**Palletizing robot for heavy goods: product brief**

**Who needs it and why**
- Packing halls that stack sacks, crates and full rows of cases on pallets, in three shifts.
- The operator owns the robot, maintains it with its own fitters, and pays for every repair and lost hour.

**What it is**
- A floor-standing, four-axis palletizing robot arm with its controls. The tool always hangs level.
- 500 a year. Middle price; upkeep counts as much as purchase.

**Performance**
- 160 kg at the tool face, gripper included, with up to 60 kg m² about the tool's vertical axis.
- Picks up to 2.8 m from the waist axis.
- With the pallet's centre 1.8 m from that axis, the tool face travels from 0.2 to 2.5 m above the floor.
- Pallets may stand anywhere round it: full turn, ±180°.
- Fully loaded, the waist swings at 130°/s and the tool turns at 300°/s.
- Repeats within ±1 mm.

**Site**
- Standing area with controls at most 1.1 x 1.2 m; the operator's station is outside the fence.
- At most 2,200 kg.
- 400 V three-phase, 15 kW.
- Dusty halls, 0 to 40 °C.

**Interfaces**
- Tool face to ISO 9409-1-125-6-M10.
- Air by a 10 mm hose, and signals, at the wrist.

**Safety and upkeep**
- ISO 10218-1 and IEC 60204-1. The supply can be locked off from outside the fence.
- The arm holds its position when power fails.
- If control is lost at full speed and load, the damage is limited to parts that a fitter can replace on site.
- Ten years of service with regular greasing.

**Maker**
- Own machining, sheet-metal, welding, paint and assembly shops, with regional suppliers of castings, forgings, mouldings, extrusions, gears, springs, electronics and standard drives.

# The design

**What the pallet asks of the arm**

The load hangs level, so I need a waist, two arm joints and a tool turn. With the waist free through ±180° and a case to be laid either way round, the tool needs 180 + 90 = ±270°.

I take a lower arm of 1220 mm and a forearm of 1300. The shoulder stands 390 ahead of the waist axis, and the tool axis 255 ahead of the wrist pivot. The controller limits the angle between the arms to 165°, which makes them 2498 long together. Reach is 390 + 2498 + 255 = 3143 mm.

Height decides the base. With the turret straight on the foot plate, everything sits 1075 lower and the tool face tops out near 1.76 m over the pallet, where 2.5 is asked. So the robot stands on a pedestal with the shoulder at 1555. The space between its four legs takes the control cabinet, which saves floor.

**Keeping the weight off the elbow**

A forearm motor at the elbow is the simplest layout. Motor and reducer weigh about 77 kg, which adds 77 x 9.81 x 1.22 = 920 N m at the shoulder. That would use up the whole margin I find below, even if it saved a link. Instead both arm drives face each other in the turret's cheeks. The right one turns the lower arm. The left one turns a 575 mm crank, whose link moves the forearm's tail. The two drives are identical, so one spare set serves both.

A fifth motor could level the wrist, but it would be one more drive to buy, cable and repair. Two rods and a bell crank do it without power. Their 570 mm horns are angled so that no rod comes within 17° of its horn's line. At the worst angle the lever is 171 mm, and the load's 160 x 9.81 x 0.255 = 400 N m puts 2.3 kN into the front rod.

**Torque, joint by joint**

*Lower arm.* The payload asks 160 x 9.81 x 1.22 = 1.9 kN m with the arm level. With the arm's own weight I estimate 6.5. A 30 N m servo through 171:1 gives 5.1, or 4.4 after losses, so the joint needs help. A gas cylinder would do it, but it loses pressure and the operator pays for seals. I use two nested steel springs in a can between elbow and turret. With the arm level they pull 12.7 kN on a lever of 254 mm, which is 3.2 kN m. At most 3.5 kN m remains for the 4.4 kN m drive. The anchor is straight above the shoulder, so the balancer gives no moment with the arm upright.

*Forearm.* 160 x 9.81 x 1.30 = 2.0 kN m, or about 2.6 with its own weight, against 4.4.

*Waist.* There is no weight to hold, only inertia. Stretched out and loaded, it carries about 8.6 kJ at 130°/s, which means 3300 kg m². The 7.8 kN m peak brings it to speed in about a second. A 4:1 gear pair and a hollow 38.35:1 reducer leave the middle free for cables.

*Tool.* 1200 N m peak on 60 kg m² gives 20 rad/s², so 300°/s is reached in 0.26 s. This reducer is hollow too, and leaves a 50 mm bore for gripper lines.

At 4000 rpm the motors allow 156°/s at the waist, 140 at both arm joints and 352 at the tool. All four have spring brakes that close without power.

**Castings, and the forces between them**

At 500 a year, patterns and cores pay. A welded arm would need many fitted plates and stress relief before boring. Turret, lower arm, crank, link and bell crank are sand-cast in ductile iron. Forearm, wrist housing and levelling rods are aluminium A356, because most of their weight acts beyond the elbow; iron at the same walls would weigh over 2.6 times as much. Legs, deck and motor mounts are grey iron. The main machined faces and bores carry at least 3 mm of stock.

The lower arm's walls are 14 mm and grow to 30 at the front and left of the fork's root, where the forearm's side swing twists them. The turret's two reducer seats are bored in line, because both drives meet in the middle: a pin in the crank runs in a spherical roller bearing in the lower arm's hub. Much of the link's force then bypasses the reducers' own bearings.

That force is large. With the arms stretched, the crank's lever on the link shrinks to 168 mm, and 11 kN m of peak torque becomes 65 kN. The link is an I section, 137 deep and 70 wide, arched off its pin line. Bending and pull together give about 75 MPa at mid-length.

The pivots of elbow, wrist, link, bell crank and rods have eighteen taper roller bearings in opposed pairs, shimmed to remove play. Elbow and wrist seals turn their lips outward, so surplus grease escapes instead of pushing the seal out.

Shafts, pins and studs are turned, and those of elbow, wrist and balancer are ground on their journals. The gear pairs of waist and tool are hobbed from 16MnCr5, case-hardened and ground in the bore. Cabinet and operator box are cut and bent from sheet, which needs little tooling.

**Stopping a runaway**

Urethane buffers catch lower arm and crank half a degree past their ranges. Forward, the lower arm brings 2.5 kJ and its two pads take 3.2; the crank brings 1.4 kJ and each of its pads takes 1.6. That counts speed and weight only. A motor still driving at its 11 kN m peak adds 0.9 kJ over the lower arm's last 4.5° and 1.1 over the crank's 5.5°, which is too much. The pads must become larger.

The waist is harder, since a fixed stop would cost part of the full turn. So the turret's dog pushes a lever that swings 42° either way in a pocket of the deck before it meets the wall. Its pin tapers from 52 to 36 mm and bends to absorb the energy. I have it drop-forged in one piece from S355 and leave it unhardened, so that it bends without cracking. It is then replaced.

**Cables**

The harness rises from the cabinet through the waist tube, which has an 80 mm bore. The wrist's five lines go on through both arms in 32 mm sleeves, held by five clamps. At the shoulder they make a free bow of 650 mm, which should keep a radius of 3.5 sleeve diameters at every arm angle. An air hose and a signal cable end at a box on the wrist.

**Building and servicing it**

Foot plate, cabinet, legs and deck come first, then waist drive and turret. Lower arm and crank are joined by their hub bearing, lowered between the cheeks, and held by the two reducers. Forearm, link, wrist, levelling rods and balancer follow. Two jack screws in the balancer hold its eyes 960 mm apart, as its pins are with the lower arm upright, so it slides on and off them without spring load. Each motor comes off along its own shaft once four screws are out. An arm motor takes its brake with it and the arm could fall on the fitter, so lower arm and crank each need a locking pin to the turret, sized for weight and springs. Drilled dots show the zero of each axis.

**Check against the brief**

- 160 kg: met on holding torque in the worst pose, 3.5 and 2.6 kN m against 4.4. Fatigue at the fork's root and the turret's nose is to be tested.
- Reach 2.8 m: met, 3.14 with the tool face 1.4 m above the floor. At 2.8 m it still comes down to 0.3 m.
- Height at 1.8 m: met, from below floor level to 2.83 m, for 0.2 to 2.5.
- Full turn, and both speeds: met, with ±180°, and 156 and 352°/s for 130 and 300.
- 60 kg m²: met on drive torque.
- ±1 mm: to be tested.
- Standing area: met, 965 x 1090 mm of 1100 x 1200. The operator box hangs outside the fence.
- Mass: met, 1940 kg of 2200.
- 400 V, 15 kW: not yet met. The transformer is rated 15 kVA and a full-speed lift takes 7 to 8 kW. The waist's start peaks near 18 kW, but its 8.6 kJ in about a second average only 9 kW. The peak is 26 A plus losses for a moment, which the transformer and its 25 A breaker carry, but it is over 15 kW. The controller must cap the power of all axes together, or the buyer must allow the peak, which is still to be asked. Several axes accelerating together are still to be tested.
- Dust, and 0 to 40 °C: to be tested. The fans hold a 17 K rise, so the electronics work in air at 57 °C. Servo amplifiers are commonly rated for 55, so this one's limit must be confirmed or the air flow raised.
- Tool face, air and signals: met, by six M10 on 125 mm, a 10 mm hose, and eight inputs and outputs.
- Lock-off outside the fence: met, by a main switch that takes a padlock.
- ISO 10218-1 and IEC 60204-1: to be tested. The two-channel stop circuit still needs its safety assessment.
- Holding without power: brakes fitted; their hold under full load is to be tested.
- Runaway: not yet met. The arm's stop pads are too small if a motor still drives. With the weakest S355 the pin slips under the dog at about 9 kJ, against 8.6, which is thin. A waist motor still driving takes up 22 of the pin's 120 kN and raises the 8.6 to over 10. The pin must become thicker; its size, and whether dog and deck bear the higher force, are to be worked out, and the stop is then to be tested.
- Ten years: not shown. The lives of reducers, bearings, springs and harness in three shifts have to be worked out, then tested.
- Price: not costed.

Two more weak spots remain. Neither the angle between the arms nor the tool's turn has a stop of its own; only the controller keeps them. Past 165° the crank's lever shrinks further and the link can break, so the arms need buffered stops between them at both ends of that angle. Still to be worked out are their energy, and the blow that the link takes on its short lever when the lower arm runs into them. The tool's turn can do without a stop: an overrun tears only the gripper's lines, which a fitter replaces. But the gripper must then hold its load without air. And the harness passes the crank's fork and the rear buffer with only a few millimetres to spare, so its path has to be watched on the first robot.

**Open points**

The model below shows none of these yet:
- Thicker stop pin, larger stop pads, buffers between the arms, locking pins: no release without them.

design.py (build123d, millimetres) builds the pieces and their assembly, and ends with product, the parts list, where each made piece names the folder of its shop programs. Its other words: bodies: what moves as one, the first standing still; joins: how the copies of a body hold; joints: a tree, each at 0 in the pose drawn; stops: copies that meet at the end of a range; loops: pins that close a linkage; couples: gears, screws, belts and cables; followers: pushed along until they touch; springs: their two ends; cables: drawn only; order: each copy with the way it comes from, and how far; show: about six seconds of the product at work; stands: false if it is held, hung or bolted down; mounted: what a wall, door or bench holds; beside: lies by the product; pushed: stays until it is moved on; yearly: how many are made in a year; spec: the ratings, loads, sizes and flows of such a product; drives: what moves each axis; tools: tool points with their payload; unit: two parts of one bought reducer or screw. Part 1 of 6:

FILE: design.py
"""Four-axis palletizing robot for 160 kg, on its pedestal."""

import math

from build123d import *


# ---------------------------------------------------------------- axes and links
SHOULDER_X, SHOULDER_Z = 390, 1555
LOWER_ARM, FOREARM = 1220, 1300
WRIST_X, FLANGE_Z = 255, -159
CRANK, TAIL_ANGLE = 575, 178  # the tail's angle is counted from the forearm
HORN, FRONT_HORN_ANGLE, REAR_HORN_ANGLE = 570, 27.5, 152
ANCHOR_HEIGHT = 260
J2_POSE, J3_POSE = 89, -64  # forward of upright; above level
J2_RANGE, J3_RANGE = (-44, 100), (-126, 10)
ARM_Y, LINK_Y, BALANCER_Y = 60, 120, -222  # middle planes

# ---------------------------------------------------------------- shop practice
DRAFT, STOCK, SPOT = 1.5, 3, 2
LEAD_IN, SLIP, PRESS, ROOT = 0.8, 0.06, 0.08, 1
SEAL_CONE = (3, 4)  # what a shaft's end that enters a lip seal is smaller, and over what length (DIN 3760)
CUP_FIT, CONE_FIT = 0.05, 0.02  # a cup's seat is so much under its size (P7), a cone's shaft so much over (m6)
PITCH = {3: 0.5, 4: 0.7, 5: 0.8, 6: 1, 8: 1.25, 10: 1.5, 12: 1.75, 16: 2, 20: 2.5}
CLEARANCE = {3: 3.4, 4: 4.5, 5: 5.5, 6: 6.6, 8: 9, 10: 11, 12: 13.5, 16: 17.5, 20: 22}
HEAD = {3: 5.5, 4: 7, 5: 8.5, 6: 10, 8: 13, 10: 16, 12: 18, 16: 24, 20: 30}  # ISO 4762
COUNTERBORE = {4: 8, 5: 10, 6: 11, 8: 15, 10: 18, 12: 20, 16: 26}
BEFORE_REAMING = {10: 9.7, 20: 19.5}
CLINCH_NUTS = {5: (6.4, 8.7, 2), 6: (8.7, 11, 4)}  # shank, body, height

# ---------------------------------------------------------------- bearings and seals: bore, outside, width
ROD_BEARING, WRIST_BEARING = (30, 62, 21.25), (50, 90, 24.75)  # ISO 355: 32206, 32210
BELL_BEARING, ELBOW_BEARING = (70, 110, 25), (80, 125, 29)  # ISO 355: 32014, 32016
LINK_BEARING, LINK_SEAL = (40, 68, 19), (50, 68, 8)  # ISO 355: 32008
HUB_BEARING = (70, 125, 38)  # sealed spherical roller bearing of the 22214 series
ROD_SEAL, WRIST_SEAL, BELL_SEAL, ELBOW_SEAL = (40, 62, 8), (62, 90, 10), (85, 110, 10), (100, 125, 12)
WAIST_SEAL, WAIST_TUBE_SEAL, SHOULDER_SEAL = (440, 464, 14), (90, 110, 12), (260, 300, 10)
FLANGE_SEAL, WRIST_TUBE_SEAL = (140, 160, 10), (56, 70, 8)
WAIST_TUBE_RING, WRIST_TUBE_RING = (90, 1.5), (56, 1.5)  # O-rings: bore and cord
SQUEEZED, RING_ROOM = 0.8, 1.2  # what is left of a cord once it is fitted, and its room along a tube
SHIM, END_SHIM, WRIST_SHIM, ELBOW_SHIM = 1, (13, 19), (78, 90), (112, 125)  # each pack is made up at fitting, to set its bearings' preload or its washer's nip
CAGE_ROOM = 6  # behind a cup's back, inside the bore of its shim


class Sizes:
    """The catalogue sizes of one bought unit, or of one gear pair."""

    def __init__(self, **sizes):
        self.__dict__.update(sizes)


# ---------------------------------------------------------------- servo motors: z = 0 is the flange, the shaft points down
MAIN_MOTOR = Sizes(square=174, flange=18, pilot=114.3, circle=200, screw=12, body=240, lid=14, cap=36, cap_across=92,
                   shaft=35, shoulder=51, tip=85, key=10, key_top=20.5, end_screw=12, ring=(118, 3), rotor=92, stator=150, brake=45)
SHOULDER_MOTOR = Sizes(**{**vars(MAIN_MOTOR), "shoulder": 5, "tip": 37, "end_screw": 8})  # the same, with a short shaft that ends before the spur gears
WRIST_MOTOR = Sizes(square=130, flange=12, pilot=110, circle=145, screw=8, body=146, lid=8, cap=34, cap_across=88,
                    shaft=24, shoulder=20, tip=40, key=8, key_top=15, end_screw=6, ring=(114, 2), rotor=66, stator=112, brake=30)
POWER_SOCKET, SIGNAL_SOCKET, SOCKET_LENGTH, MOTOR_EYES = 30, 16, 16, (52, 28)

# ---------------------------------------------------------------- cycloidal reducers: z = 0 is the carrier's face
WAIST_REDUCER = Sizes(carrier=356, length=103, plate=28, bore=404, body=440, case=(9, 103), flange=520, flange_z=(55, 93),
                      flange_circle=486, flange_screw=12, flange_angles=range(0, 360, 15), flange_tapped=True,
                      screw=16, circle=290, spread=(-24, -8, 8, 24), sink=0, hole=140, crank_circle=244, crank=36, sun=142, spur=16,
                      sleeve=(94, 110), gear_z=143, gear_pilot=104, gear_circle=126, gear_screw=8, pins=52,
                      dowel=None, case_ring=(448, 4), carrier_rings={"outer": (336, 4), "inner": (160, 4)})
SHOULDER_REDUCER = Sizes(carrier=260, length=92, plate=25, bore=300, body=325, case=(18, 100), flange=390, flange_z=(65, 100),
                         flange_circle=350, flange_screw=12, flange_angles=range(0, 360, 15), flange_tapped=False,
                         screw=16, circle=200, spread=(-17, 0, 17), sink=18, hole=54, crank_circle=131.25, crank=32, sun=25, spur=14,
                         sleeve=None, pins=40, dowel=20, case_ring=(312, 4), carrier_rings={"outer": (236, 4)})
WRIST_REDUCER = Sizes(carrier=136, length=62, plate=18, bore=156, body=172, case=(6, 66), flange=198, flange_z=(48, 60),
                      flange_circle=188, flange_screw=6, flange_angles=[22.5 * (k + 0.5) for k in range(16)], flange_tapped=False,
                      screw=8, circle=108, spread=(-13, 13), sink=0, hole=76, crank_circle=110, crank=14, sun=68, spur=10,
                      sleeve=(58, 66), gear_z=93, gear_pilot=66, gear_circle=80, gear_screw=5, pins=52,
                      dowel=10, case_ring=(175, 2), carrier_rings={"outer": (124, 2), "inner": (86, 2)})
SUN_HUB, CASE_PORT = 52, (7.5, 49)  # the shoulder reducers' input hub; angle and height of their grease outlet
DOWEL_ANGLES = (180, 300)  # ISO 8752 spring pins, twice as long as thick, on a carrier's bolt circle; the register centres the joint, and they give to their holes
DOWELS = {10: (2, 2, 7), 20: (4, 3, 60)}  # wall, length of the chamfers, grams
WAIST_GEARS = Sizes(module=2.5, pinion=26, wheel=104, pinion_width=35, width=22, screw_length=35)
WRIST_GEARS = Sizes(module=2, pinion=34, wheel=70, pinion_width=21, width=14, screw_length=20)
BACKLASH = 0.15

# ---------------------------------------------------------------- pedestal
FOOT = (965, 1090, 20)
ANCHOR_HOLE, ANCHOR_AT = 24, [(455, 518), (0, 505)]
LEG_AT, LEG_TURN, LEG_WIDTH, LEG_WALL, LEG_EDGE = (360, 400), 45, 125, 12, 22
LEG_FLANGE, LEG_SHELF, LEG_SCREW = (240, 170, 26), 86, 16
LEG_FOOT_SCREWS, LEG_TOP_SCREWS = [(x, y) for x in (-100, 100) for y in (-32, 32)], [(x, y) for x in (-170, -75) for y in (-32, 32)]
DECK, DECK_CORNER, DECK_Z, DECK_SKIN = (830, 870), 128, (1040, 1095), 24
DECK_PILOT, DECK_SCREW_SINK, LEG_PAD, LEG_PAD_AT = 180, 20, 212, (-146, 0)
CORNER_PAD, CORNER_PAD_AT, LIFTING_HOLES = (166, 160, 4), (-113, 0), [(-215, -55), (-215, 55)]  # on top of the deck, over each leg
SEAT_D, SEAT_PAD, SEAT_Z, WAIST_Z = 490, 420, (1092, 1158), 1107
WAIST_TUBE, WAIST_TUBE_Z, WAIST_TUBE_FLANGE, WAIST_TUBE_CIRCLE = (80, 90), (1084, 1322), 140, 118
STOP_BLOCK, STOP_BLOCK_AT, STOP_BLOCK_PITCH = (120, 45, 55), (20, -350), 90
STOP_PIN, STOP_ANGLE, STOP_PIVOT, STOP_ARM, STOP_SWING = (36, 200), 188, 283, 82, 42
STOP_PIN_FOOT, STOP_PIN_ROOT = (52, 160), 8  # the pin tapers from its root, deep in the deck, up to the dog's end
STOP_LEVER, STOP_POST = (70, 45), (40, 100.5)  # the post is the lever's pivot, and as high as its pocket in the deck is deep
FORGE_DRAFT, FORGE_STOCK = 3.5, 4  # the stock is that at the parting
STOP_WALL, STOP_ROOM, STOP_FLOOR, STOP_BOSS = 50, 10, 40, (74, 130)  # the pocket's milled height, and the pin's room to bend above it; radius and half width of the boss round it
STOP_COVER, STOP_COVER_PITCH = (60, 260, 20), (30, 230)
STOP_DOG, STOP_DOG_R, STOP_DOG_Z, STOP_DOG_HEAD, STOP_DOG_CIRCLE = 50, 355, (1155, 1310), (88, 8), 70
OVERRUN, ZERO_MARK = 0.5, (3, 2)  # degrees from the end of a range to its pad; the drilled dots that line up at an axis's zero
BATTERY_BOX, BATTERY_AT, BATTERY_PITCH = (170, 110, 125), (-320, -45), 134
INLET_BRACKET, INLET_BRACKET_AT, INLET_BRACKET_SCREWS = (70, 34, 60), (-362, 200), [(-4, -22), (-4, 22)]
DECK_EARTH_AT, WAIST_OUTLET_Z = (-215, 70), 1126

# ---------------------------------------------------------------- turret and shoulder
TURRET_D, TURRET_Z, DRUM_D, DRUM_TOP = 610, (1200, 1226), 390, 1300
WAIST_MOTOR_Z, WAIST_MOTOR_ANGLE, TUBE_BOSS_TOP = 1335, 235, 1315
TURRET_SCREWS = (0, 15, 30, 45, 75, 90, 105, 135, 150, 165, 180, 195, 210, 270, 285, 300, 345)  # those of the reducer's holes that cheeks and motor leave in reach
BRIDGE_X, BRIDGE_Z, BRIDGE_WIDTH, BRIDGE_LEGS, BRIDGE_SCREWS = 115, (1310, 1360), 100, (26, 195), (99, 35)
BRIDGE_CORNER = 30  # cut off its tail, which passes the waist motor
CHEEK_D, CHEEK_OUT, CHEEK_IN = 424, 235, 132  # from the arm's middle plane
OUTPUT_FACE, HUB_RIM = 110, 126  # likewise
MOUNT_D, MOUNT_RING, MOUNT_DOME, MOUNT_HEIGHT, MOUNT_PLATE = 378, 22, 296, 50, 34
LUG_Y, REAR_HORN_Y = (-165, -110), (262, 322)
# At full speed, load and reach J2 brings 2.2 kJ, to which weight adds 0.3; J3 brings 1.6, of which weight takes 0.2.
# The urethane takes 9 J a cm3 when it is squeezed to 0.4 of its length: 1.6 kJ in a stop pad, and 3.2 in the rear pad.
# So J2 stands still at 105 and -50 degrees, and J3 at 16 and -133. Rods and wrist stay clear even with the pads squeezed fully.
PAD, REAR_PAD, PAD_STUD = (80, 40), (100, 50), (12, 18)
FRONT_LUG, NOSE_PAD_R, PAD_Y, LUG_EDGE = ((215, 320), -53), 275, (-22, 62), -65  # radii and angle of the lower arm's stop face; radius and y of its pads; y of both lugs' right side
NOSE_WEB_Y, NOSE_WEB_ROOT, NOSE_HAUNCHES_Y = (-108, -72), 40, [(-90, -58), (94, 140)]  # the web that ties the nose to the right cheek's rib, the radius of its front, and a haunch on each end of the nose
ANVIL_FOOT, ANVIL_FOOT_AT = (70, 100), (146, -6)  # the drum's top is as thick here as under the bridge
TURRET_PAD, OUTLET_ANGLE = (530, 2), -22.5  # the machined ring under the base; where the cheeks let the old grease out
REAR_LUG, REAR_PAD_AT = ((212, 324), 26), (270, -26)  # like the front lug and its pads
CRANK_LUGS, CRANK_PAD_R, CRANK_PAD_Y = (84, 186), (198, 220), 148  # likewise for the crank's two
CRANK_LEDGE = [(158, 108), (222, 108), (240, 128), (240, 204), (165, 204), (165, 184), (158, 170)]  # section of the rib on the left cheek whose ends carry the crank's pads
MARK_PAD, MARK_ANGLE, MARK_Y = (44, 22, 4), 45, 152  # on each cheek's rim, for its zero mark
CLAMP_PLATE, CLAMP_PLATE_CORNER, TIES_X, TIES_PITCH = (56, 70, 4), 5, -12, (14, 30)
NAME_PAD, NAME_PAD_AT, SPARE_HOLE = (62, 56, 3), (-160, -262), (252, 1290)  # on the right cheek's web; angle and height of a thread under the waist motor

# ---------------------------------------------------------------- arms
HUB_D, HUB_END, HUB_FLOOR, ARM_SIDE, ARM_FRONT, ARM_BACK, ARM_WALL = 410, 98, 44, -58, -178, 45, 14
ARM_WINDOW, ARM_WINDOWS = 100, [(325, 56), (565, 66), (805, 76)]
FORK_OUT, FORK_IN, FORK_R = 145, 86, 90  # from the arm's middle plane
FORK_ROOT = 18  # the radius between each cheek and the lower arm's walls
FORK_WALL, FRONT_TAPER = 30, 900  # its front and left wall at the fork's root, which the forearm's side swing twists, and where the front one starts to grow inward
FLOOR_TAPER, CHEEK_TAPER = (205, 360), (840, 1020)  # along the lower arm's right wall, which grows inward to the hub's floor and to the balancer's cheek
NECK_WALL, NECK_TAPER = 20, (230, 320)  # its left wall, where the arm narrows to pass the crank
CRANK_HUB_D, CRANK_Y = 300, (104, 160)
HUB_BOSS, HUB_PIN, HUB_PIN_HEAD = (168, 112, 96), 80, (92, 8)  # outside, bore and face of the boss in the lower arm's hub
ELBOW_LANDS, WRIST_LANDS, SHAFT_FIT = (82, 84), (52, 54), 0.06  # where a shaft sits in the forearm's right and left wall
LAND_LEAD, LAND_SUNK, INNER_LEAD_IN = 4, 3, 0.6  # the cone ahead of a land; how far the right one ends under the face; where it enters its wall
COLLAR_ROOT = 0.5  # the radius on each side of a shaft's collar
SEAL_SEAT, ELBOW_NECK, WRIST_NECK = 90, 110, 76  # the shoulder that the pivots' seals stand on: from the arm's middle plane, and its bores
LINK_WIDTH, LINK_EYE, LINK_RISE, LINK_WEB, LINK_RIM = 70, 60, (58, 195), 14, 17
CLEVIS_OUT, CLEVIS_IN, LINK_PIN_D = 70, 39, 50  # the link's forks, from its middle plane
LINK_PIN_HEAD, LINK_PIN_CIRCLE, COLLAR_FLOOR = (96, 10), 74, 22
FOREARM_WIDTH, FOREARM_WALL, FOREARM_PARTING, FOREARM_GAP = 160, 13, 95, 80
FOREARM_WINDOW, FOREARM_WINDOWS, FOREARM_SLOPE = (96, 60), [(460, 160), (745, 92), (1030, 25)], 15
SIDE_PLATE, SIDE_PLATE_CORNER, SIDE_PLATE_AT, SIDE_PLATE_PITCH = (190, 166, 3), 8, (5, 198), (164, 140)
SIDE_PLATE_BOSS = (16, 22)  # across and high, inside the wall: slim, so that it freezes with the wall
TIP_PLATE, TIP_PLATE_AT, TIP_PLATE_PITCH = (26, 60, 2.5), (1220, 69), 36  # it guards the harness from the cast edge of the slot
TIP_CURL = (9, 10)  # inside radius of the plate's hem round that edge, and its leg in the forearm
TRUNNION_FLANGE, TRUNNION_CIRCLE, TRUNNION_SPIGOT = (176, 18), 150, 12
BELL_HUB_D, BELL_HUB_Y, BELL_FRONT_Y, BELL_REAR_Y, BELL_PARTING = 200, (226, 335), (280, 335), (270, 322), 298
BELL_BEARINGS_Y, BELL_COVER, BELL_COVER_CIRCLE = (238, 326), (160, 16), 138
ROD_EYE, ROD_EYE_LENGTH, ROD_GAP, ROD_SECTION, ROD_WEB = 50, 75, 5, (52, 46), 10
ROD_BEARINGS, ROD_CAP, ROD_CAP_CIRCLE = (15, 63), 6, 82  # the bearings' outer ends, from the horn's face
STUD_FLANGE, STUD_CIRCLE, STUD_SHANK, STUD_GRIP = (100, 14), 76, 40, 34
WASHER_SEAT, END_WASHER, SHANK_WASHER, PINION_WASHER = 50, (40, 5, 10), (48, 5, 12), (32, 4, 6)  # outside, thickness, screw

# ---------------------------------------------------------------- wrist
WRIST_BOSS_D, WRIST_BOSS_IN, WRIST_BOSS_OUT, WRIST_SHAFT_END = 150, 85, 168, 148  # from the arm's middle plane
WRIST_CAP, WRIST_CAP_CIRCLE, HORN_WEB, WRIST_BAND = 6, 132, 18, (156, 46)
HORN_Y, WRIST_TOP, WRIST_BOTTOM, WRIST_BODY_D = (145, 195), 0, -84, 220
WRIST_REDUCER_Z, WRIST_DRUM_D, WRIST_DRUM_END = -134, 206, -147
WRIST_TUBE, WRIST_TUBE_FLANGE, WRIST_TUBE_CIRCLE = (50, 56), (76, 5), 68
TOOL_FLANGE_D, TOOL_CIRCLE, TOOL_PILOT = 160, 125, 80  # ISO 9409-1-125-6-M10
BOX, BOX_AT, BOX_SHEET, BOX_PITCH, BOX_SOCKETS = (74, 136, 71.5), (345, 104), 1.5, (50, 112), (30, -8)
WRIST_FLOOR, DRUM_RIM, NIPPLE_WASHER = -56, (216, 6), (22, 1.5)

# ---------------------------------------------------------------- what carries the harness
BRACKET_SHEET, HARNESS_BRACKET, HARNESS_BRACKET_SCREWS = 2.5, (70, 34, 112), [(-4, -27), (-4, 27)]
HARNESS_OUT, HARNESS_Y, TIE = 79, 45, (4.8, 1.5)  # from a bracket's wall to the harness's middle; its plane at the shoulder; a tie's width and thickness
ARM_SLEEVE, MOTOR_SLEEVE, CLAMP_HALF, CLAMP_PITCH = 32, 24, (59, 30, 21), 40  # DIN 3015-1, group 4
TIE_BRACKET, TIE_BRACKET_STUDS = (60, 38, 118), [(-4, -16), (-4, 16)]  # it stands on the bridge, behind the waist tube
BRIDGE_CLAMP_AT, BRIDGE_CLAMP_LEAN, HUB_CLAMP_R = (-60, 1460), 6, 88  # the bridge's clamp stands clear of the crank's fork, and leans so that the harness passes the rear pad
HUB_WINDOW, HUB_WINDOW_WIDTH, HUB_WINDOW_CORNER, WAIST_SLACK = (42, 188), 64, 30, 70  # the window's angles are counted from the lower arm; the slack is the depth of a bow
POWER_CABLE, BRAKE_CABLE, ENCODER_CABLE, TOOL_CABLE, AIR_HOSE, LEAD = 12, 6, 8, 8, 10, 5
LANE = 14
ARM_LINES = [(POWER_CABLE, (-7.5, 0)), (BRAKE_CABLE, (-3, -9.5)), (ENCODER_CABLE, (4, -6.5)), (TOOL_CABLE, (9.5, 1)), (AIR_HOSE, (2.5, 7.5))]  # each with its place in the sleeve
MOTOR_LINES = [(-4.5, 0), (4, -5), (5.5, 3)]  # likewise: power, brake, encoder
HARNESS_LANES = {  # across the waist tube, in lanes: power, brake, encoder
    "J1": ((-0.5, -0.5), (-0.5, -1.5), (0.5, -1.5)), "J2": ((0.5, -0.5), (1.5, -1.5), (1.5, -0.5)),
    "J3": ((1.5, 1.5), (-0.5, 1.5), (-0.5, 0.5)), "J4": ((-1.5, 0.5), (1.5, 0.5), (0.5, 0.5))}
TOOL_LANE, AIR_LANE, BATTERY_LANE, EARTH_LANE = (0.5, 1.5), (-1.5, 1.5), (-1.5, -0.5), (-1.5, -1.5)

# ---------------------------------------------------------------- balancer: lengths are counted from the elbow
CAN_D, CAN_WALL, CAN_START, CAN_END = 260, 6, 92, 872
CAN_DISC, CAN_RING, CAN_COVER, CAN_MOUTH, CAN_CIRCLE, CAN_SPIGOT = 14, 26, 16, 224, 242, 5
PISTON_D, PISTON_FACE, PISTON_ROD = 218, 830, 40  # the face is counted from the anchor
# Together 5.5 to 13.8 kN. Over the whole stroke their shear stress changes by 345 MPa at most, up to 650; neither is longer than 5.2 diameters, so neither can buckle.
# At full stroke they are 390 and 378 long, and solid at 280 and 270: EN 13906-1 asks 90 and 92 of room for cyclic loads.
OUTER_SPRING = Sizes(wire=20, outer=220, coils=12, free=1010, step=0)  # 16.4 N/mm
INNER_SPRING = Sizes(wire=15, outer=168, coils=16, free=795, step=6)  # 8.7 N/mm, wound the other way, on a step at each end
JACK_SCREW, JACK_AT = (12, 30), (20, 56)  # two set screws, sunk in the can's end, which push the piston out to free the pins
GUIDE_SLEEVE, GUIDE_COLLAR, GUIDE_CIRCLE = (60, 45, 200), (86, 4), 74  # outside, bore, length
GUIDE_BUSH, WIPER = (40, 50, 40), (40, 52, 7)  # ISO 4379
ROD_FLATS = (36, 16, 12)  # across, width, and distance from the rod's end
EYE_WIDTH, EYE_R, EYE_END, EYE_PIN, EYE_BUSH, EYE_SOCKET = 70, 48, 68, 45, 53, 12
EYE_CAP, EYE_CAP_PITCH = (80, 6), 24
ANCHOR_FLANGE, ANCHOR_CIRCLE, ANCHOR_SHANK = 90, 68, 30
CLEVIS_BLOCK, CLEVIS_FLANGE, CLEVIS_PITCH = (45, 90), (140, 18), (104, 36)

# ---------------------------------------------------------------- controller
CABINET_X, CABINET_WIDTH, CABINET_Z, CABINET_SHEET = (-235, 200), 600, (70, 555), 2.5  # the door swings out over the legs' flanges and their screws, by 75 degrees
DOOR_DEPTH, DOOR_LIP, DOOR_SCREW_Z, GASKET = 22, 32, (135, 480), (12, 3)  # the gasket's width, and what is left of its thickness
KNUCKLE, HINGE_PIN = (14, 40, 13), 7  # a weld-on hinge's half: across, length, and reach from the pin
RAIL, RAIL_X, RAIL_SCREW_Y = (30, 560), (-165, 130), 240
LOUVRE_COVER, LOUVRE_AT, LOUVRE_SHEET, LOUVRE_PITCH = (356, 350, 32), (17, 370), 1.5, (336, 320)
LOUVRE, LOUVRE_GRID, LOUVRE_STEP = (66, 10, 5), (4, 17), (78, 17)
PANEL, PANEL_Z = (560, 450, 15), 305
STOP_BOARD, STOP_BOARD_PITCH, STOP_BOARD_AT, STANDOFF = (190, 80, 1.6), (90, 70), (-160, 235), 10
BUTTON_TERMINAL, BRAKE_TERMINAL, SUPPLY_TERMINAL, STATUS_TERMINAL = (-57, 30), (-16, 30), (14, 30), (71, 30)  # on the stop board
COIL_TERMINALS = [(-70, -30), (-19, -30)]  # likewise
HARNESS_AT, HARNESS_HOLE, INLETS, INLET_Z, DOOR_EARTH_AT = (0, 0), 76, (-130, -70, 40), 115, (-240, 150)
FAN, FANS_AT, OUTLETS_AT = (120, 38, 105), [(-20, 285), (-20, 420)], [(125, 300), (125, 440)]
RESISTOR, RESISTOR_AT, RESISTOR_INLET = (150, 400, 100), (-40, 305), -170  # outside the plain wall
TRANSFORMER, TRANSFORMER_AT = (170, 280, 190), (-70, -20)
# width, height, depth and place on the panel
AMPLIFIER, PROCESSOR, SUPPLY, CONTACTOR, EARTH_BAR, ISOLATOR = (300, 180, 150), (110, 180, 170), (70, 150, 110), (50, 80, 90), (24, 90, 14), (64, 110, 80)
AMPLIFIER_AT, PROCESSOR_AT, SUPPLY_AT, CONTACTORS_AT, EARTH_BAR_AT, ISOLATOR_AT = (-100, 385), (200, 385), (70, 175), [(-235, 140), (-175, 140)], (135, 160), (190, 200)

# ---------------------------------------------------------------- operator box: it hangs outside the fence, its main switch 1200 over the floor, and lies here on its back, as it is shipped
OPERATOR_BOX, OPERATOR_AT, LID_DEPTH, LID_SCREW_X, STRAP, STRAP_Y, STRAP_CORNER = (490, 480, 275), (1120, -90), 14, 190, (560, 50, 3), 160, 4
FASCIA, FASCIA_SHEET, FASCIA_CORNER = [(-30, -220), (222, -220), (222, 92), (150, 92), (150, -150), (-30, -150)], 4, 5
STOP_BUTTON_AT, BUTTONS_AT, KEY_AT, POWER_AT = (184, -182), [(186, -90), (186, -40), (186, 10)], (186, 60), (80, 160)  # the three are reset, start and hold
CABLE_HOOD, CABLE_HOOD_AT, HOOD_INLETS = (104, 152, 45), (-168, 155), [(-165, 108), (-165, 155), (-165, 202)]
CARD_SLOT, CARD_SLOT_AT, SPARE_INLETS, PENDANT_INLET = (16, 100), (190, 182), [(-156, 50), (0, 50), (84, 50)], (-190, 225)
TERMINAL_STRIP, TERMINAL_STRIP_AT = (50, 200, 40), (-40, 0)
MAINS_INLET, BOX_EARTH_AT, LID_EARTH_AT = (123, 150), (130, 60), (40, -185)
PENDANT, PENDANT_GRIP, PENDANT_AT, PENDANT_SCREEN, PENDANT_KEYS = (165, 196, 62), (165, 124), (12, -6), (108, 116), (140, 98)


# ================================================================ places
X, Y, Z = Vector(1, 0, 0), Vector(0, 1, 0), Vector(0, 0, 1)
ON_FLOOR = (Align.CENTER, Align.CENTER, Align.MIN)
SIDES = (-1, 1)


def polar(radius, angle):
    return radius * math.cos(math.radians(angle)), radius * math.sin(math.radians(angle))


def point(xz, y):
    return Vector(xz[0], y, xz[1])


def plus(a, b):
    return tuple(p + q for p, q in zip(a, b))


def axial(at, way):
    """The plane at a point whose normal is way."""
    return Plane(at, x_dir=Y if abs(way.X) > 0.99 else X - way * way.X, z_dir=way)


def circle_of(at, way, diameter, angles):
    """Points on a bolt circle; angles may be a count."""
    angles = [360 * k / angles for k in range(angles)] if isinstance(angles, int) else angles
    return [axial(at, way).from_local_coords(polar(diameter / 2, a)) for a in angles]


def corners_of(at, way, pitch):
    return [axial(at, way).from_local_coords((a * pitch[0] / 2, b * pitch[1] / 2)) for a in SIDES for b in SIDES]


def link_frame(xz, angle):
    """A link's own frame: x along it, y across the robot."""
    return Pos(xz[0], 0, xz[1]) * Rot(0, -angle, 0)


def carrier_angles(reducer):
    return [post + a for post in (0, 120, 240) for a in reducer.spread]


def ratio(reducer):
    """Turns of the sun gear for one of the carrier, both counted from the case, on which every motor rides."""
    return round((reducer.crank_circle - reducer.sun) / reducer.sun * reducer.pins + 1, 2)


def centres(gears):
    return gears.module * (gears.pinion + gears.wheel) / 2


DIAGONALS, THREE = (45, 135, 225, 315), (60, 180, 300)
ORIGIN = (0, 0)
SHOULDER = (SHOULDER_X, SHOULDER_Z)
ELBOW = plus(SHOULDER, polar(LOWER_ARM, 90 - J2_POSE))
WRIST = plus(ELBOW, polar(FOREARM, J3_POSE))
CRANK_PIN, TAIL_PIN = polar(CRANK, J3_POSE + TAIL_ANGLE), polar(CRANK, TAIL_ANGLE)
FRONT_HORN, REAR_HORN = polar(HORN, FRONT_HORN_ANGLE), polar(HORN, REAR_HORN_ANGLE)
ANCHOR = plus(SHOULDER, (0, ANCHOR_HEIGHT))
BALANCER_LENGTH = math.dist(ANCHOR, ELBOW)
BALANCER_ANGLE = math.degrees(math.atan2(ANCHOR[1] - ELBOW[1], ANCHOR[0] - ELBOW[0]))
SPRING_LENGTH = CAN_END - CAN_COVER - CAN_SPIGOT - (BALANCER_LENGTH - PISTON_FACE)
WAIST_MOTOR_AT = Vector(*polar(centres(WAIST_GEARS), WAIST_MOTOR_ANGLE), WAIST_MOTOR_Z)
WRIST_MOTOR_AT = Vector(WRIST_X, -centres(WRIST_GEARS), WRIST_TOP)
FLANGE_SEAT = OUTPUT_FACE + SHOULDER_REDUCER.flange_z[0]
MOUNT_FACE = OUTPUT_FACE + SHOULDER_REDUCER.flange_z[1]
LEG_FRAMES = [Pos(sx * LEG_AT[0], sy * LEG_AT[1]) * Rot(0, 0, math.degrees(math.atan2(*(s * c for s, c in zip((sy, sx), polar(1, 90 - LEG_TURN))))))
              for sx, sy in ((1, -1), (1, 1), (-1, 1), (-1, -1))]
STOP_FRAME = Rot(0, 0, STOP_ANGLE) * Pos(STOP_PIVOT, 0, DECK_Z[1] - STOP_POST[1])
STOP_DOG_AT = Vector(*polar(STOP_DOG_R, STOP_ANGLE - 180), STOP_DOG_Z[1])


def pad_frame(pad, at, angle, side, parting=ARM_Y):
    """The seat of a pad that a radial stop face, less its draft, meets at that angle, turning toward side; z runs along the pad, and y across the robot."""
    (radius, y), way = at, point(polar(1, angle - side * 90), 0)
    back = pad[1] - abs(y - parting) * math.tan(math.radians(DRAFT))
    return Plane(point(plus(SHOULDER, polar(radius, angle)), y) - way * back, x_dir=Y.cross(way), z_dir=way)


CRANK_PARTING = sum(CRANK_Y) / 2
CRANK_STOPS = [lug + end + side * OVERRUN - J3_POSE for side, lug, end in zip(SIDES, CRANK_LUGS, J3_RANGE)]
CRANK_PADS = [pad_frame(PAD, (radius, CRANK_PAD_Y), angle, side, CRANK_PARTING) for radius, angle, side in zip(CRANK_PAD_R, CRANK_STOPS, SIDES)]
ARM_PAD = pad_frame(REAR_PAD, REAR_PAD_AT, REAR_LUG[1] + 90 - J2_RANGE[0] + OVERRUN, 1)
NOSE_PADS = [pad_frame(PAD, (NOSE_PAD_R, y), FRONT_LUG[1] + 90 - J2_RANGE[1] - OVERRUN, -1) for y in PAD_Y]


def harness_frame(xz, y, toward, angle):
    """A harness bracket that stands out from the wall at y; its flange faces that angle."""
    return Plane(point(xz, y), x_dir=point(polar(1, angle), 0), z_dir=Y * toward).location


def bracket_clamp(run):
    """The seat of a clamp on a harness bracket's flange. Like each clamp's: z stands on the seat, and the harness runs along y."""
    return Plane((HARNESS_BRACKET[1] / 2, 0, HARNESS_OUT), x_dir=Z * -run, z_dir=X).location


def clamp_screws(frame, z=0):
    return [(frame * Pos(s * CLAMP_PITCH / 2, 0, z)).position for s in SIDES]


BRIDGE_CLAMP = Plane(point(BRIDGE_CLAMP_AT, 0) - X * CLAMP_HALF[2], x_dir=(0, *polar(1, -BRIDGE_CLAMP_LEAN)), z_dir=X).location
HUB_CLAMP = Plane((-HUB_CLAMP_R, HARNESS_Y, 0), x_dir=Y, z_dir=-X).location
TIE_BRACKET_PLANE = Plane((BRIDGE_CLAMP.position.X - BRACKET_SHEET + TIE_BRACKET[1] / 2, 0, BRIDGE_Z[1]), x_dir=-X, z_dir=Z)
ARM_BRACKET = harness_frame((ARM_WINDOWS[1][0], -90), ARM_SIDE + ARM_WALL, 1, 90)
FOREARM_BRACKET = harness_frame((-6, 204), ARM_Y - FOREARM_WIDTH / 2 + 1, 1, -25)
WRIST_BRACKET = harness_frame((245, -2), HORN_Y[0], -1, 90)  # so far from the pivot that the harness keeps a radius of 80 with the forearm folded in


def bracket_screws(frame, z=0):
    return [(frame * Pos(x, y, z)).position for x, y in HARNESS_BRACKET_SCREWS]


def on_legs(points, z):
    return [(frame * Pos(x, y, z)).position for frame in LEG_FRAMES for x, y in points]


# ================================================================ cast shapes
def boss(xz, radius):
    """In an outline: a circle that the outline wraps round."""
    return (*xz, radius, "boss")


def outline(points, inset=0):
    """A face of lines and arcs, anticlockwise. Each point is a corner (x, y, its radius) or a boss()."""
    wrap = [p[2] if len(p) > 3 else 0 for p in points]
    headings = []
    for k, a in enumerate(points):
        b, grow = points[(k + 1) % len(points)], wrap[(k + 1) % len(points)] - wrap[k]
        headings.append(math.atan2(b[1] - a[1], b[0] - a[0]) - math.asin(grow / math.dist(a[:2], b[:2])))
    arcs = []
    for k, p in enumerate(points):
        before, turn = headings[k - 1], (headings[k] - headings[k - 1] + math.pi) % math.tau - math.pi
        along, left = Vector(math.cos(before), math.sin(before)), Vector(-math.sin(before), math.cos(before))
        if wrap[k]:
            turn, radius, centre = turn % math.tau, p[2] - inset, Vector(*p[:2])
        else:
            radius = max(p[2] - inset, min(p[2], 8)) if turn > 0 else -max(p[2] + inset, 2)
            centre = Vector(*p[:2]) + (left - along * math.tan(turn / 2)) * (inset + radius)
        arcs.append([centre + Vector(math.sin(a), -math.cos(a)) * radius for a in (before, before + turn / 2, before + turn)])
    edges = []
    for k, arc in enumerate(arcs):
        end, start = arc[2], arcs[(k + 1) % len(arcs)][0]
        assert (start - end).dot(Vector(math.cos(headings[k]), math.sin(headings[k]))) > 0, f"radii too large after {points[k]}"
        edges += [Edge.make_three_point_arc(*arc), Edge.make_line(end, start)]
    return Face(Wire(edges))


def disc(xz, diameter):
    return Face(Wire.make_circle(diameter / 2, Plane((*xz, 0))))


def oblong(xz, length, width, radius, angle=0):
    frame = Pos(*xz) * Rot(0, 0, angle)
    return frame * outline([(a * length / 2, b * width / 2, radius) for a, b in ((-1, -1), (1, -1), (1, 1), (-1, 1))])


def octagon(length, width, corner, radius):
    a, b = length / 2, width / 2
    half = [(a - corner, -b, radius), (a, corner - b, radius), (a, b - corner, radius), (a - corner, b, radius)]
    return outline(half + [(-x, -y, r) for x, y, r in half])


def raised(face, start, end, edge=0, draft=DRAFT, way=Y):
    """A face of the side view (or of the plan, with way=Z) drawn from start to end, with draft and a rounded far edge."""
    base = (Plane.XZ.offset(-start) if way == Y else Plane.XY.offset(start)) * face
    reach = way * (end - start)
    base = base if base.normal_at().dot(reach) > 0 else -base
    solid = Solid.extrude(base, reach)
    if draft:
        solid = solid.draft([f for f in solid.faces() if abs(f.normal_at().dot(way)) < 0.5], Plane(base), draft)
    return solid.fillet(edge, max(solid.faces(), key=lambda f: f.center().dot(reach)).edges()) if edge else solid


def slab(face, span, parting, edge=0, draft=DRAFT, way=Y):
    """The same to both sides of the mould's parting."""
    return raised(face, parting, span[0], edge, draft, way).fuse(raised(face, parting, span[1], edge, draft, way))


def limb(side, plan, parting, edge, inset=0):
    """A link's body: its side outline, drafted, within its plan, with rounded edges all round."""
    span = (min(p[1] for p in plan) - 2, max(p[1] for p in plan) + 2)
    body = (slab(outline(side, inset), span, parting) & raised(outline(plan, inset), -600, 600, draft=0, way=Z)).solid()
    flanks = [e for f in body.faces() if abs(f.normal_at().Y) > 0.3 for e in f.edges()]
    return body.fillet(edge, [e for e in flanks if flanks.count(e) == 1])


def recess(face, surface, floor, edge=5, way=Y):
    """A drafted pocket with a round root, which starts just outside the surface."""
    return raised(face, surface + math.copysign(1, surface - floor), floor, edge, 4, way)


def rod_of(at, way, diameter, start, end):
    return Solid.make_cylinder(diameter / 2, end - start, axial(Vector(at) + way * start, way))

def spun(points, at=(0, 0, 0), way=Z):
    """The solid of a profile of (diameter, height) points."""
    profile = Face(Wire.make_polygon([(d / 2, 0, z) for d, z in points]))
    return axial(at, way).location * Solid.revolve(profile, 360, Axis.Z)


def joined(first, *others):
    return first.fuse(*others)


def blended(radius, first, *others):
    """The same, with a fillet wherever two of them meet."""
    body = joined(first, *others)
    return body.fillet(radius, new_edges(first, *others, combined=body))


# ================================================================ machined features
CUTS = []  # what has been cut into the piece in hand, for its programs


def cut(kind, tools, **sizes):
    CUTS.append(Sizes(kind=kind, **sizes))
    add(tools, mode=Mode.SUBTRACT, clean=False)


def faced(at, way, d, cored=0, rise=STOCK):
    """A flat round face; way points into the metal."""
    cut("face", [rod_of(at, way, d, -rise - 0.5, 0)], at=Vector(at), way=way, d=d, cored=cored, rise=rise)


def seat(at, way, d, depth, cored=None, lead=LEAD_IN, through=False, fit=True):
    """A bored seat with a lead-in."""
    mouth = [(d + 2 * lead, 0), (d, lead)] if lead else [(d, 0)]
    cut("seat", [spun([(0, 0), *mouth, (d, depth), (0, depth)], at, way)], at=Vector(at), way=way, d=d, depth=depth,
        cored=d - 2 * STOCK if cored is None else cored, lead=lead, through=through, fit=fit)


def drilled(points, way, d, depth, flat=False, above=0):
    """Through holes, or flat-bottomed ones; above is the metal over the given points."""
    cut("hole", [rod_of(p, way, d, -above, depth) for p in points], points=points, way=way, d=d, depth=depth, flat=flat, above=above, ream=False)


def reamed(points, way, d, depth):
    """Blind dowel holes, H7."""
    profile = [(0, 0), (d, 0), (d, depth), (BEFORE_REAMING[d], depth), (0, depth + 0.3 * BEFORE_REAMING[d])]
    cut("hole", [spun(profile, p, way) for p in points], points=points, way=way, d=d, depth=depth, flat=False, above=0, ream=True)


def screw_holes(points, way, m, depth, sunk=0):
    """Clearance holes under screw heads at the given points, sunk in counterbores so deep."""
    if sunk:
        drilled(points, way, COUNTERBORE[m], 0, flat=True, above=sunk)
    drilled(points, way, CLEARANCE[m], depth)


def tapped(points, way, m, depth, through=0, above=0):
    """Threads so deep; through is the wall's thickness where the hole goes right through."""
    core, floor = m - PITCH[m], through or depth + 3 * PITCH[m]
    end = [(0, depth)] if floor == depth else [(core, depth), (core, floor), (0, floor + (0 if through else 0.3 * core))]
    cut("thread", [spun([(0, -above), (m, -above), (m, depth), *end], p, way) for p in points],
        points=points, way=way, m=m, depth=depth, floor=floor, through=through, above=above)


def dowel_places(at, way, reducer):
    return circle_of(at, way, reducer.circle, DOWEL_ANGLES)


def ring_seat(at, way, ring):
    """The counterbore of an O-ring that lies round a tube, under its flange."""
    bore, cord = ring
    seat(at, way, bore + 2 * SQUEEZED * cord, RING_ROOM * cord, cored=bore - 2 * STOCK, lead=0.3)


def zero_mark(at, way):
    """A drilled dot; way points into the metal."""
    d, depth = ZERO_MARK
    cut("hole", [spun([(0, -2), (d, -2), (d, depth), (0, depth + 0.3 * d)], at, way)], points=[Vector(at)], way=way, d=d, depth=depth - 1, flat=False, above=0, ream=False)


def turned(outside, inside=(), edge=LEAD_IN, roots=()):
    """A turned body along z. Both lists are (diameter, z) from the lower end up; square outside corners are chamfered, and the inside corners in roots are rounded."""
    ring = [*outside, *(inside[::-1] or [(0, outside[-1][1]), (0, outside[0][1])])]
    profile = []
    for k, (d, z) in enumerate(ring):
        here, a, b = Vector(d / 2, z), *(Vector(q[0] / 2, q[1]) for q in (ring[k - 1], ring[(k + 1) % len(ring)]))
        come, go = here - a, b - here
        size = ROOT if (d, z) in roots else min(edge, come.length / 3, go.length / 3)
        square = (d, z) in roots or d and come.normalized().cross(go.normalized()).Z > 0.99
        profile += [(2 * p.X, p.Y) for p in ((here - come.normalized() * size, here + go.normalized() * size) if square else (here,))]
    CUTS.append(Sizes(kind="turn", profile=profile))
    add(spun(profile))
    if roots:
        add([Solid.make_torus(d / 2 + ROOT, ROOT, Plane.XY.offset(z + ROOT)) for d, z in roots], mode=Mode.SUBTRACT)


def steps(start, *lengths):
    """The points of a stepped profile, from (diameter, z of its upper end) pairs."""
    points = []
    for d, z in lengths:
        points += [(d, start), (d, z)]
        start = z
    return points


def gear_face(module, teeth):
    """Involute teeth of 20 degrees with bevelled roots, one of them centred on +x."""
    pitch, angle = module * teeth / 2, math.radians(20)
    base, root, tip = pitch * math.cos(angle), pitch - 1.25 * module, pitch + module
    half = lambda r: math.degrees((math.pi * module - 2 * BACKLASH) / 4 / pitch + math.tan(angle) - angle
                                  - math.sqrt(max(r / base, 1) ** 2 - 1) + math.acos(min(base / r, 1)))
    foot = root + 0.15 * module
    radii = [foot + (tip - foot) * k / 4 for k in range(5)]
    heel = min(half(foot) + math.degrees(0.12 * module / root), 180 / teeth - 0.05)
    edges = []
    for k in range(teeth):
        middle = 360 * k / teeth
        rise, fall = ([polar(root, middle + s * heel), *(polar(r, middle + s * half(r)) for r in radii)] for s in SIDES)
        edges += [Edge.make_line(*rise[:2]), Edge.make_spline(rise[1:]), Edge.make_line(rise[-1], fall[-1]), Edge.make_spline(fall[:0:-1]),
                  Edge.make_line(fall[1], fall[0]), Edge.make_line(fall[0], polar(root, middle + 360 / teeth - heel))]
    return Face(Wire(edges))


def hobbed(module, teeth, width):
    CUTS.append(Sizes(kind="teeth", module=module, teeth=teeth, width=width))
    add(Solid.extrude(Pos(0, 0, -1) * gear_face(module, teeth), Z * (width + 2)), mode=Mode.INTERSECT)


def folded(size, sheet, flanges):
    """A sheet with its underside on z = 0 and flanges folded up. size is over the flanges; flanges gives the height at "+x", "-x", "+y" or "-y"."""
    CUTS.append(Sizes(kind="sheet", size=size, sheet=sheet, flanges=flanges))
    bend = 2 * sheet
    low, high = ([s * (half / 2 - bend * (sign + axis in flanges)) for half, axis in zip(size, "xy")] for s, sign in zip(SIDES, "-+"))
    parts = [Solid.make_box(high[0] - low[0], high[1] - low[1], sheet, Plane((*low, 0)))]
    for (sign, axis), height in flanges.items():
        k, out = "xy".index(axis), (X if axis == "x" else Y) * (1 if sign == "+" else -1)
        across, corner = (Y, X)[k], [(high if sign == "+" else low)[k]] * 2
        corner[1 - k] = low[1 - k] + sheet * ("-" + "yx"[k] in flanges)
        length = high[1 - k] - sheet * ("+" + "yx"[k] in flanges) - corner[1 - k]
        at = lambda u, v: Vector(*corner, 0) + out * u + Z * v
        arc = lambda r: Edge.make_three_point_arc(*(at(polar(r, a)[0], bend + polar(r, a)[1]) for a in (-90, -45, 0)))
        leg = Wire.make_polygon([at(bend, bend), at(bend, height), at(sheet, height), at(sheet, bend)], close=False)
        parts.append(Solid.extrude(Face(Wire([arc(bend), *leg.edges(), arc(sheet), Edge.make_line(at(0, 0), at(0, sheet))])), across * length))
    add(joined(*parts) if flanges else parts[0])


def pierced(points, d, way=Z):
    """Holes that are cut with a sheet's outline, in its base or in the flange that faces way."""
    points = [Vector(*p) for p in points]
    cut("pierce", [rod_of(p, way, d, -5, 5) for p in points], points=points, d=d, way=way)


def windowed(at, size):
    """A rectangular opening that is cut with a sheet's outline, in its base."""
    cut("window", [Solid.make_box(*size, 10, Plane((at.X - size[0] / 2, at.Y - size[1] / 2, -5)))], at=at, size=size)


def grid_of(at, pitch):
    return [(at[0] + a * pitch[0] / 2, at[1] + b * pitch[1] / 2) for a in SIDES for b in SIDES]


# ================================================================ pedestal
def make_foot_plate():
    with BuildPart() as plate:
        folded(FOOT[:2], FOOT[2], {})
        drilled([Vector(*p, FOOT[2]) for p in sorted({(a * x, b * y) for x, y in ANCHOR_AT for a in SIDES for b in SIDES})], -Z, ANCHOR_HOLE, FOOT[2])
        tapped(on_legs(LEG_FOOT_SCREWS, FOOT[2]), -Z, LEG_SCREW, FOOT[2], through=FOOT[2])
        tapped(rail_screws(FOOT[2]), -Z, 10, FOOT[2], through=FOOT[2])
    return plate.part


def rail_screws(z):
    return [Vector(x, s * RAIL_SCREW_Y, z) for x in RAIL_X for s in SIDES]


def leg_casting():
    """x points away from the waist axis. Like each casting: the body as the pattern has it, and the cores."""
    foot, top = FOOT[2] - STOCK, DECK_Z[0] + STOCK
    side = [(-75, foot - 60, 24), (75, foot - 60, 24), (75, 820, 160), (16, 1022, 24), (16, top + 60, 24), (-256, top + 60, 24), (-256, 1000, 24), (-75, 740, 380)]
    column = slab(outline(side), (-LEG_WIDTH / 2, LEG_WIDTH / 2), 0, LEG_EDGE)
    ends = slab(oblong((0, (foot + top) / 2), 700, top - foot, 2), (-100, 100), 0, draft=1.1)
    flange = slab(oblong((0, FOOT[2] + LEG_FLANGE[2] / 2), LEG_FLANGE[0], LEG_FLANGE[2] + 2 * STOCK, 3), (-100, 100), 0, draft=1.1)
    flange &= raised(octagon(LEG_FLANGE[0] + 8, LEG_FLANGE[1], 38, 10), 0, 100, draft=0, way=Z)
    inner = LEG_WIDTH / 2 - LEG_WALL
    room = slab(outline([(-62, -60, 14), (62, -60, 14), (62, 818, 148), (8, 1003, 14), (-236, 1003, 14), (-62, 744, 392)]), (-inner, inner), 0, LEG_EDGE - LEG_WALL + 1)
    return joined(column & ends, flange), [joined(room, rod_of((-122, 0, 980), Z, 44, 0, 130))]


def make_leg():
    with BuildPart() as leg:
        cast(leg_casting())
        for z, way in ((FOOT[2], Z), (DECK_Z[0], -Z)):
            add(Solid.make_box(600, 300, 10, Plane((-350, -150, z - 5 - 5 * way.Z))), mode=Mode.SUBTRACT)
        shelves = [oblong((s * (LEG_SHELF + 40), FOOT[2] + LEG_FLANGE[2] + 9.5), 98, 19, 9) for s in SIDES]
        add([raised(shelf, -100, 100, draft=0) for shelf in shelves], mode=Mode.SUBTRACT)
        screw_holes([Vector(*p, FOOT[2] + LEG_FLANGE[2]) for p in LEG_FOOT_SCREWS], -Z, LEG_SCREW, LEG_FLANGE[2])
        tapped([Vector(*p, DECK_Z[0]) for p in LEG_TOP_SCREWS], -Z, LEG_SCREW, 28, through=42)
    return leg.part


def cast(casting):
    body, cores = casting
    add(body)
    if cores:
        add(cores, mode=Mode.SUBTRACT)


def deck_casting():
    low, top = DECK_Z
    body = raised(octagon(*DECK, DECK_CORNER, 20), top, low + 2, 5, way=Z)
    pads = [frame * raised(oblong(LEG_PAD_AT, LEG_PAD, LEG_WIDTH + 6, 14), low + 6, low - STOCK, 1.5, way=Z) for frame in LEG_FRAMES]
    pads += [frame * raised(oblong(CORNER_PAD_AT, *CORNER_PAD[:2], 14), top, top + CORNER_PAD[2], 2, 4, Z) for frame in LEG_FRAMES]
    radius, half = STOP_BOSS
    pads.append(STOP_FRAME * raised(outline([boss(ORIGIN, radius), (42, -half, 50), (110, -half, 16), (146, half, 16), (42, half, 50)]), STOP_WALL + 2, -STOP_FLOOR, 4, way=Z))
    bays = [[(215, -120, 16), (385, -270, 16), (385, -14, 16), (215, -14, 16)], [(215, 14, 16), (385, 14, 16), (385, 270, 16), (215, 120, 16)]]
    pockets = [Rot(0, 0, turn) * outline([(x + 20 * (turn % 180 > 0) * (x > 300), y * (0.82 if turn % 180 else 1), r) for x, y, r in bay])
               for turn in (0, 90, 270) for bay in bays]
    pockets.append(disc(ORIGIN, 384))
    body = joined(body, *pads).cut(*(recess(p, low + 2, top - DECK_SKIN - 12 * (p is pockets[-1]), 6, Z) for p in pockets))  # ribs under the deck
    well = joined(raised(stop_pocket(-4, STOP_ROOM), STOP_POST[1] + 1, STOP_WALL, 3, way=Z), raised(stop_pocket(STOCK), STOP_WALL + 1, STOCK, 3, way=Z))
    return body, [rod_of((0, 0, top), Z, DECK_PILOT - 2 * STOCK, -90, 50), STOP_FRAME * well]


def stop_pocket(inset=0, room=0):
    """The stop lever's whole swing, open to the deck's edge, with more room round the pin."""
    radius, (x, y) = STOP_LEVER[0] / 2 + room, polar(STOP_ARM, STOP_SWING)
    return outline([boss(ORIGIN, STOP_LEVER[0] / 2 + 1), boss((x, -y), radius), (2 * STOP_ARM, -y - radius, 12), (2 * STOP_ARM, y + radius, 12), boss((x, y), radius)], inset)


DECK_WEB_Z, STOP_BOSS_Z = DECK_Z[1] - DECK_SKIN - 10, STOP_FRAME.position.Z - STOP_FLOOR


def stop_block_screws(z):
    return [Vector(STOP_BLOCK_AT[0] + s * STOP_BLOCK_PITCH / 2, STOP_BLOCK_AT[1], z) for s in SIDES]


def battery_screws(z):
    return [Vector(BATTERY_AT[0] + a * 45, BATTERY_AT[1] + b * BATTERY_PITCH / 2, z) for a in SIDES for b in SIDES]


def inlet_screws(z):
    return [Vector(INLET_BRACKET_AT[0] - x, INLET_BRACKET_AT[1] + y, z) for x, y in INLET_BRACKET_SCREWS]


def make_deck():
    low, top = DECK_Z
    with BuildPart() as deck:
        cast(deck_casting())
        faced((0, 0, SEAT_Z[0]), -Z, SEAT_D + 6, DECK_PILOT - 2 * STOCK)
        seat((0, 0, SEAT_Z[0]), -Z, DECK_PILOT, SEAT_Z[0] - DECK_WEB_Z + 3, through=True)
        for pad in on_legs([LEG_PAD_AT], low):
            faced(pad, Z, 262)
        faced((*BATTERY_AT, STOP_BOSS_Z + SPOT), Z, 50, rise=STOCK + SPOT)  # where the sprue stood
        screw_holes(circle_of((0, 0, DECK_WEB_Z), Z, WAIST_REDUCER.circle, carrier_angles(WAIST_REDUCER)), Z, WAIST_REDUCER.screw, SEAT_Z[0] - DECK_WEB_Z, sunk=2)
        screw_holes(on_legs(LEG_TOP_SCREWS, top - DECK_SCREW_SINK), -Z, LEG_SCREW, top - DECK_SCREW_SINK - low, sunk=DECK_SCREW_SINK + CORNER_PAD[2])
        tapped(on_legs(LIFTING_HOLES, top), -Z, 20, 30)
        tapped(stop_block_screws(top), -Z, 12, DECK_SKIN, through=DECK_SKIN)
        add(STOP_FRAME * raised(stop_pocket(), 0, STOP_WALL + 4, draft=0, way=Z), mode=Mode.SUBTRACT)
        tapped([STOP_FRAME.position], -Z, 20, STOP_FLOOR, through=STOP_FLOOR)
        tapped([(STOP_FRAME * Pos(*p, STOP_POST[1])).position for p in grid_of(ORIGIN, STOP_COVER_PITCH)], -Z, 16, 28)
        tapped([*battery_screws(STOP_BOSS_Z), *inlet_screws(low + 2), Vector(*DECK_EARTH_AT, low + 2)], Z, 6, 14)
    return deck.part


def waist_seat_casting():
    low, top = SEAT_Z
    body = joined(raised(disc(ORIGIN, SEAT_D), low + 1, top, 2, way=Z), raised(disc(ORIGIN, SEAT_PAD), low + 1, low - STOCK, way=Z),
                  raised(disc(ORIGIN, DECK_PILOT + 2 * STOCK), low - STOCK, WAIST_TUBE_Z[0] - STOCK, way=Z))
    return body.cut(recess(disc(ORIGIN, WAIST_SEAL[1] - 2 * STOCK), top, WAIST_Z + 4, 3, Z)), [rod_of((0, 0, low), Z, WAIST_TUBE[1] - 2 * STOCK, -50, 60)]


WAIST_OUTLET = Vector(0, SEAT_D / 2, WAIST_OUTLET_Z)


def make_waist_seat():
    low, top = SEAT_Z
    with BuildPart() as ring:
        cast(waist_seat_casting())
        seat((0, 0, top), -Z, WAIST_SEAL[1], WAIST_SEAL[2], cored=WAIST_SEAL[1] - 10)
        seat((0, 0, WAIST_Z + 4), -Z, WAIST_REDUCER.carrier, 4, cored=WAIST_TUBE[1] - 2 * STOCK)
        seat((0, 0, WAIST_Z), -Z, WAIST_TUBE[1], WAIST_Z - WAIST_TUBE_Z[0] + 1, through=True)
        spigot((0, 0, low), Z, DECK_PILOT - 4 * SLIP, low - WAIST_TUBE_Z[0], SEAT_PAD, WAIST_TUBE[1] - 2 * STOCK)
        ring_seat((0, 0, WAIST_TUBE_Z[0]), Z, WAIST_TUBE_RING)
        screw_holes(circle_of((0, 0, WAIST_Z), Z, WAIST_REDUCER.circle, carrier_angles(WAIST_REDUCER)), -Z, WAIST_REDUCER.screw, WAIST_Z - low)
        tapped(circle_of((0, 0, WAIST_TUBE_Z[0]), Z, WAIST_TUBE_CIRCLE, 4), Z, 6, 14)
        tapped([WAIST_OUTLET], -Y, 10, 14, through=20)
    return ring.part


def spigot(at, way, d, height, outside, cored):
    """A face with a pilot standing on it."""
    faced(Vector(at) - way * height, way, d + 2 * STOCK + 4, cored)
    tool = spun([(d, 0), (outside + 4, 0), (outside + 4, -height - STOCK), (d - 2 * LEAD_IN, -height - STOCK), (d - 2 * LEAD_IN, -height), (d, LEAD_IN - height)], at, way)
    cut("spigot", [tool], at=Vector(at), way=way, d=d, height=height, outside=outside)


# ================================================================ turret
def across(side, *distances):
    """Sorted places to one side of the arm's middle plane."""
    return sorted(ARM_Y + side * d for d in distances)


def block(face, span, edge=5, way=Y):
    """A body with straight walls, for castings that are moulded wholly in cores."""
    solid = raised(face, *span, draft=0, way=way)
    ends = solid.faces().sort_by(Axis((0, 0, 0), way))
    return solid.fillet(edge, [*ends[0].edges(), *ends[-1].edges()]) if edge else solid


def from_shoulder(points):
    return outline([(SHOULDER_X + p[0], SHOULDER_Z + p[1], *p[2:]) for p in points])


def crank_ledge():
    """It fills the arc that the crank leaves free, is cored out between its ends, stands on the base behind the lower pad, and runs into the cheek with a fillet under each pad."""
    half, middle = (CRANK_STOPS[0] + 360 - CRANK_STOPS[1]) / 2, (sum(CRANK_STOPS) + 360) / 2
    rib = spun([(2 * radius, y) for radius, y in CRANK_LEDGE], point(SHOULDER, 0), Y) & raised(Pos(*SHOULDER) * sector(100, 300, half - 7, middle), 0, 300, draft=0)
    foot = from_shoulder([(-96, -345, 6), (-36, -345, 20), (44, -302, 30), (66, -205, 4), (8, -205, 4), (-8, -300, 12), (-96, -318, 6)])
    groove = block(Pos(*SHOULDER) * sector(176, 216, half - 22, middle), (100, 176), 6)
    room = Plane.YZ * oblong((ARM_Y + CHEEK_IN - CRANK_PAD_Y - 50, 50), 100, 100, 3)
    ledge = joined(rib, block(foot, (CRANK_LEDGE[0][1], CRANK_LEDGE[3][1]), 0))
    return ledge.cut(groove, *(pad.location * Pos(-70, 0, 0) * Solid.extrude(room, X * 140) for pad in CRANK_PADS))
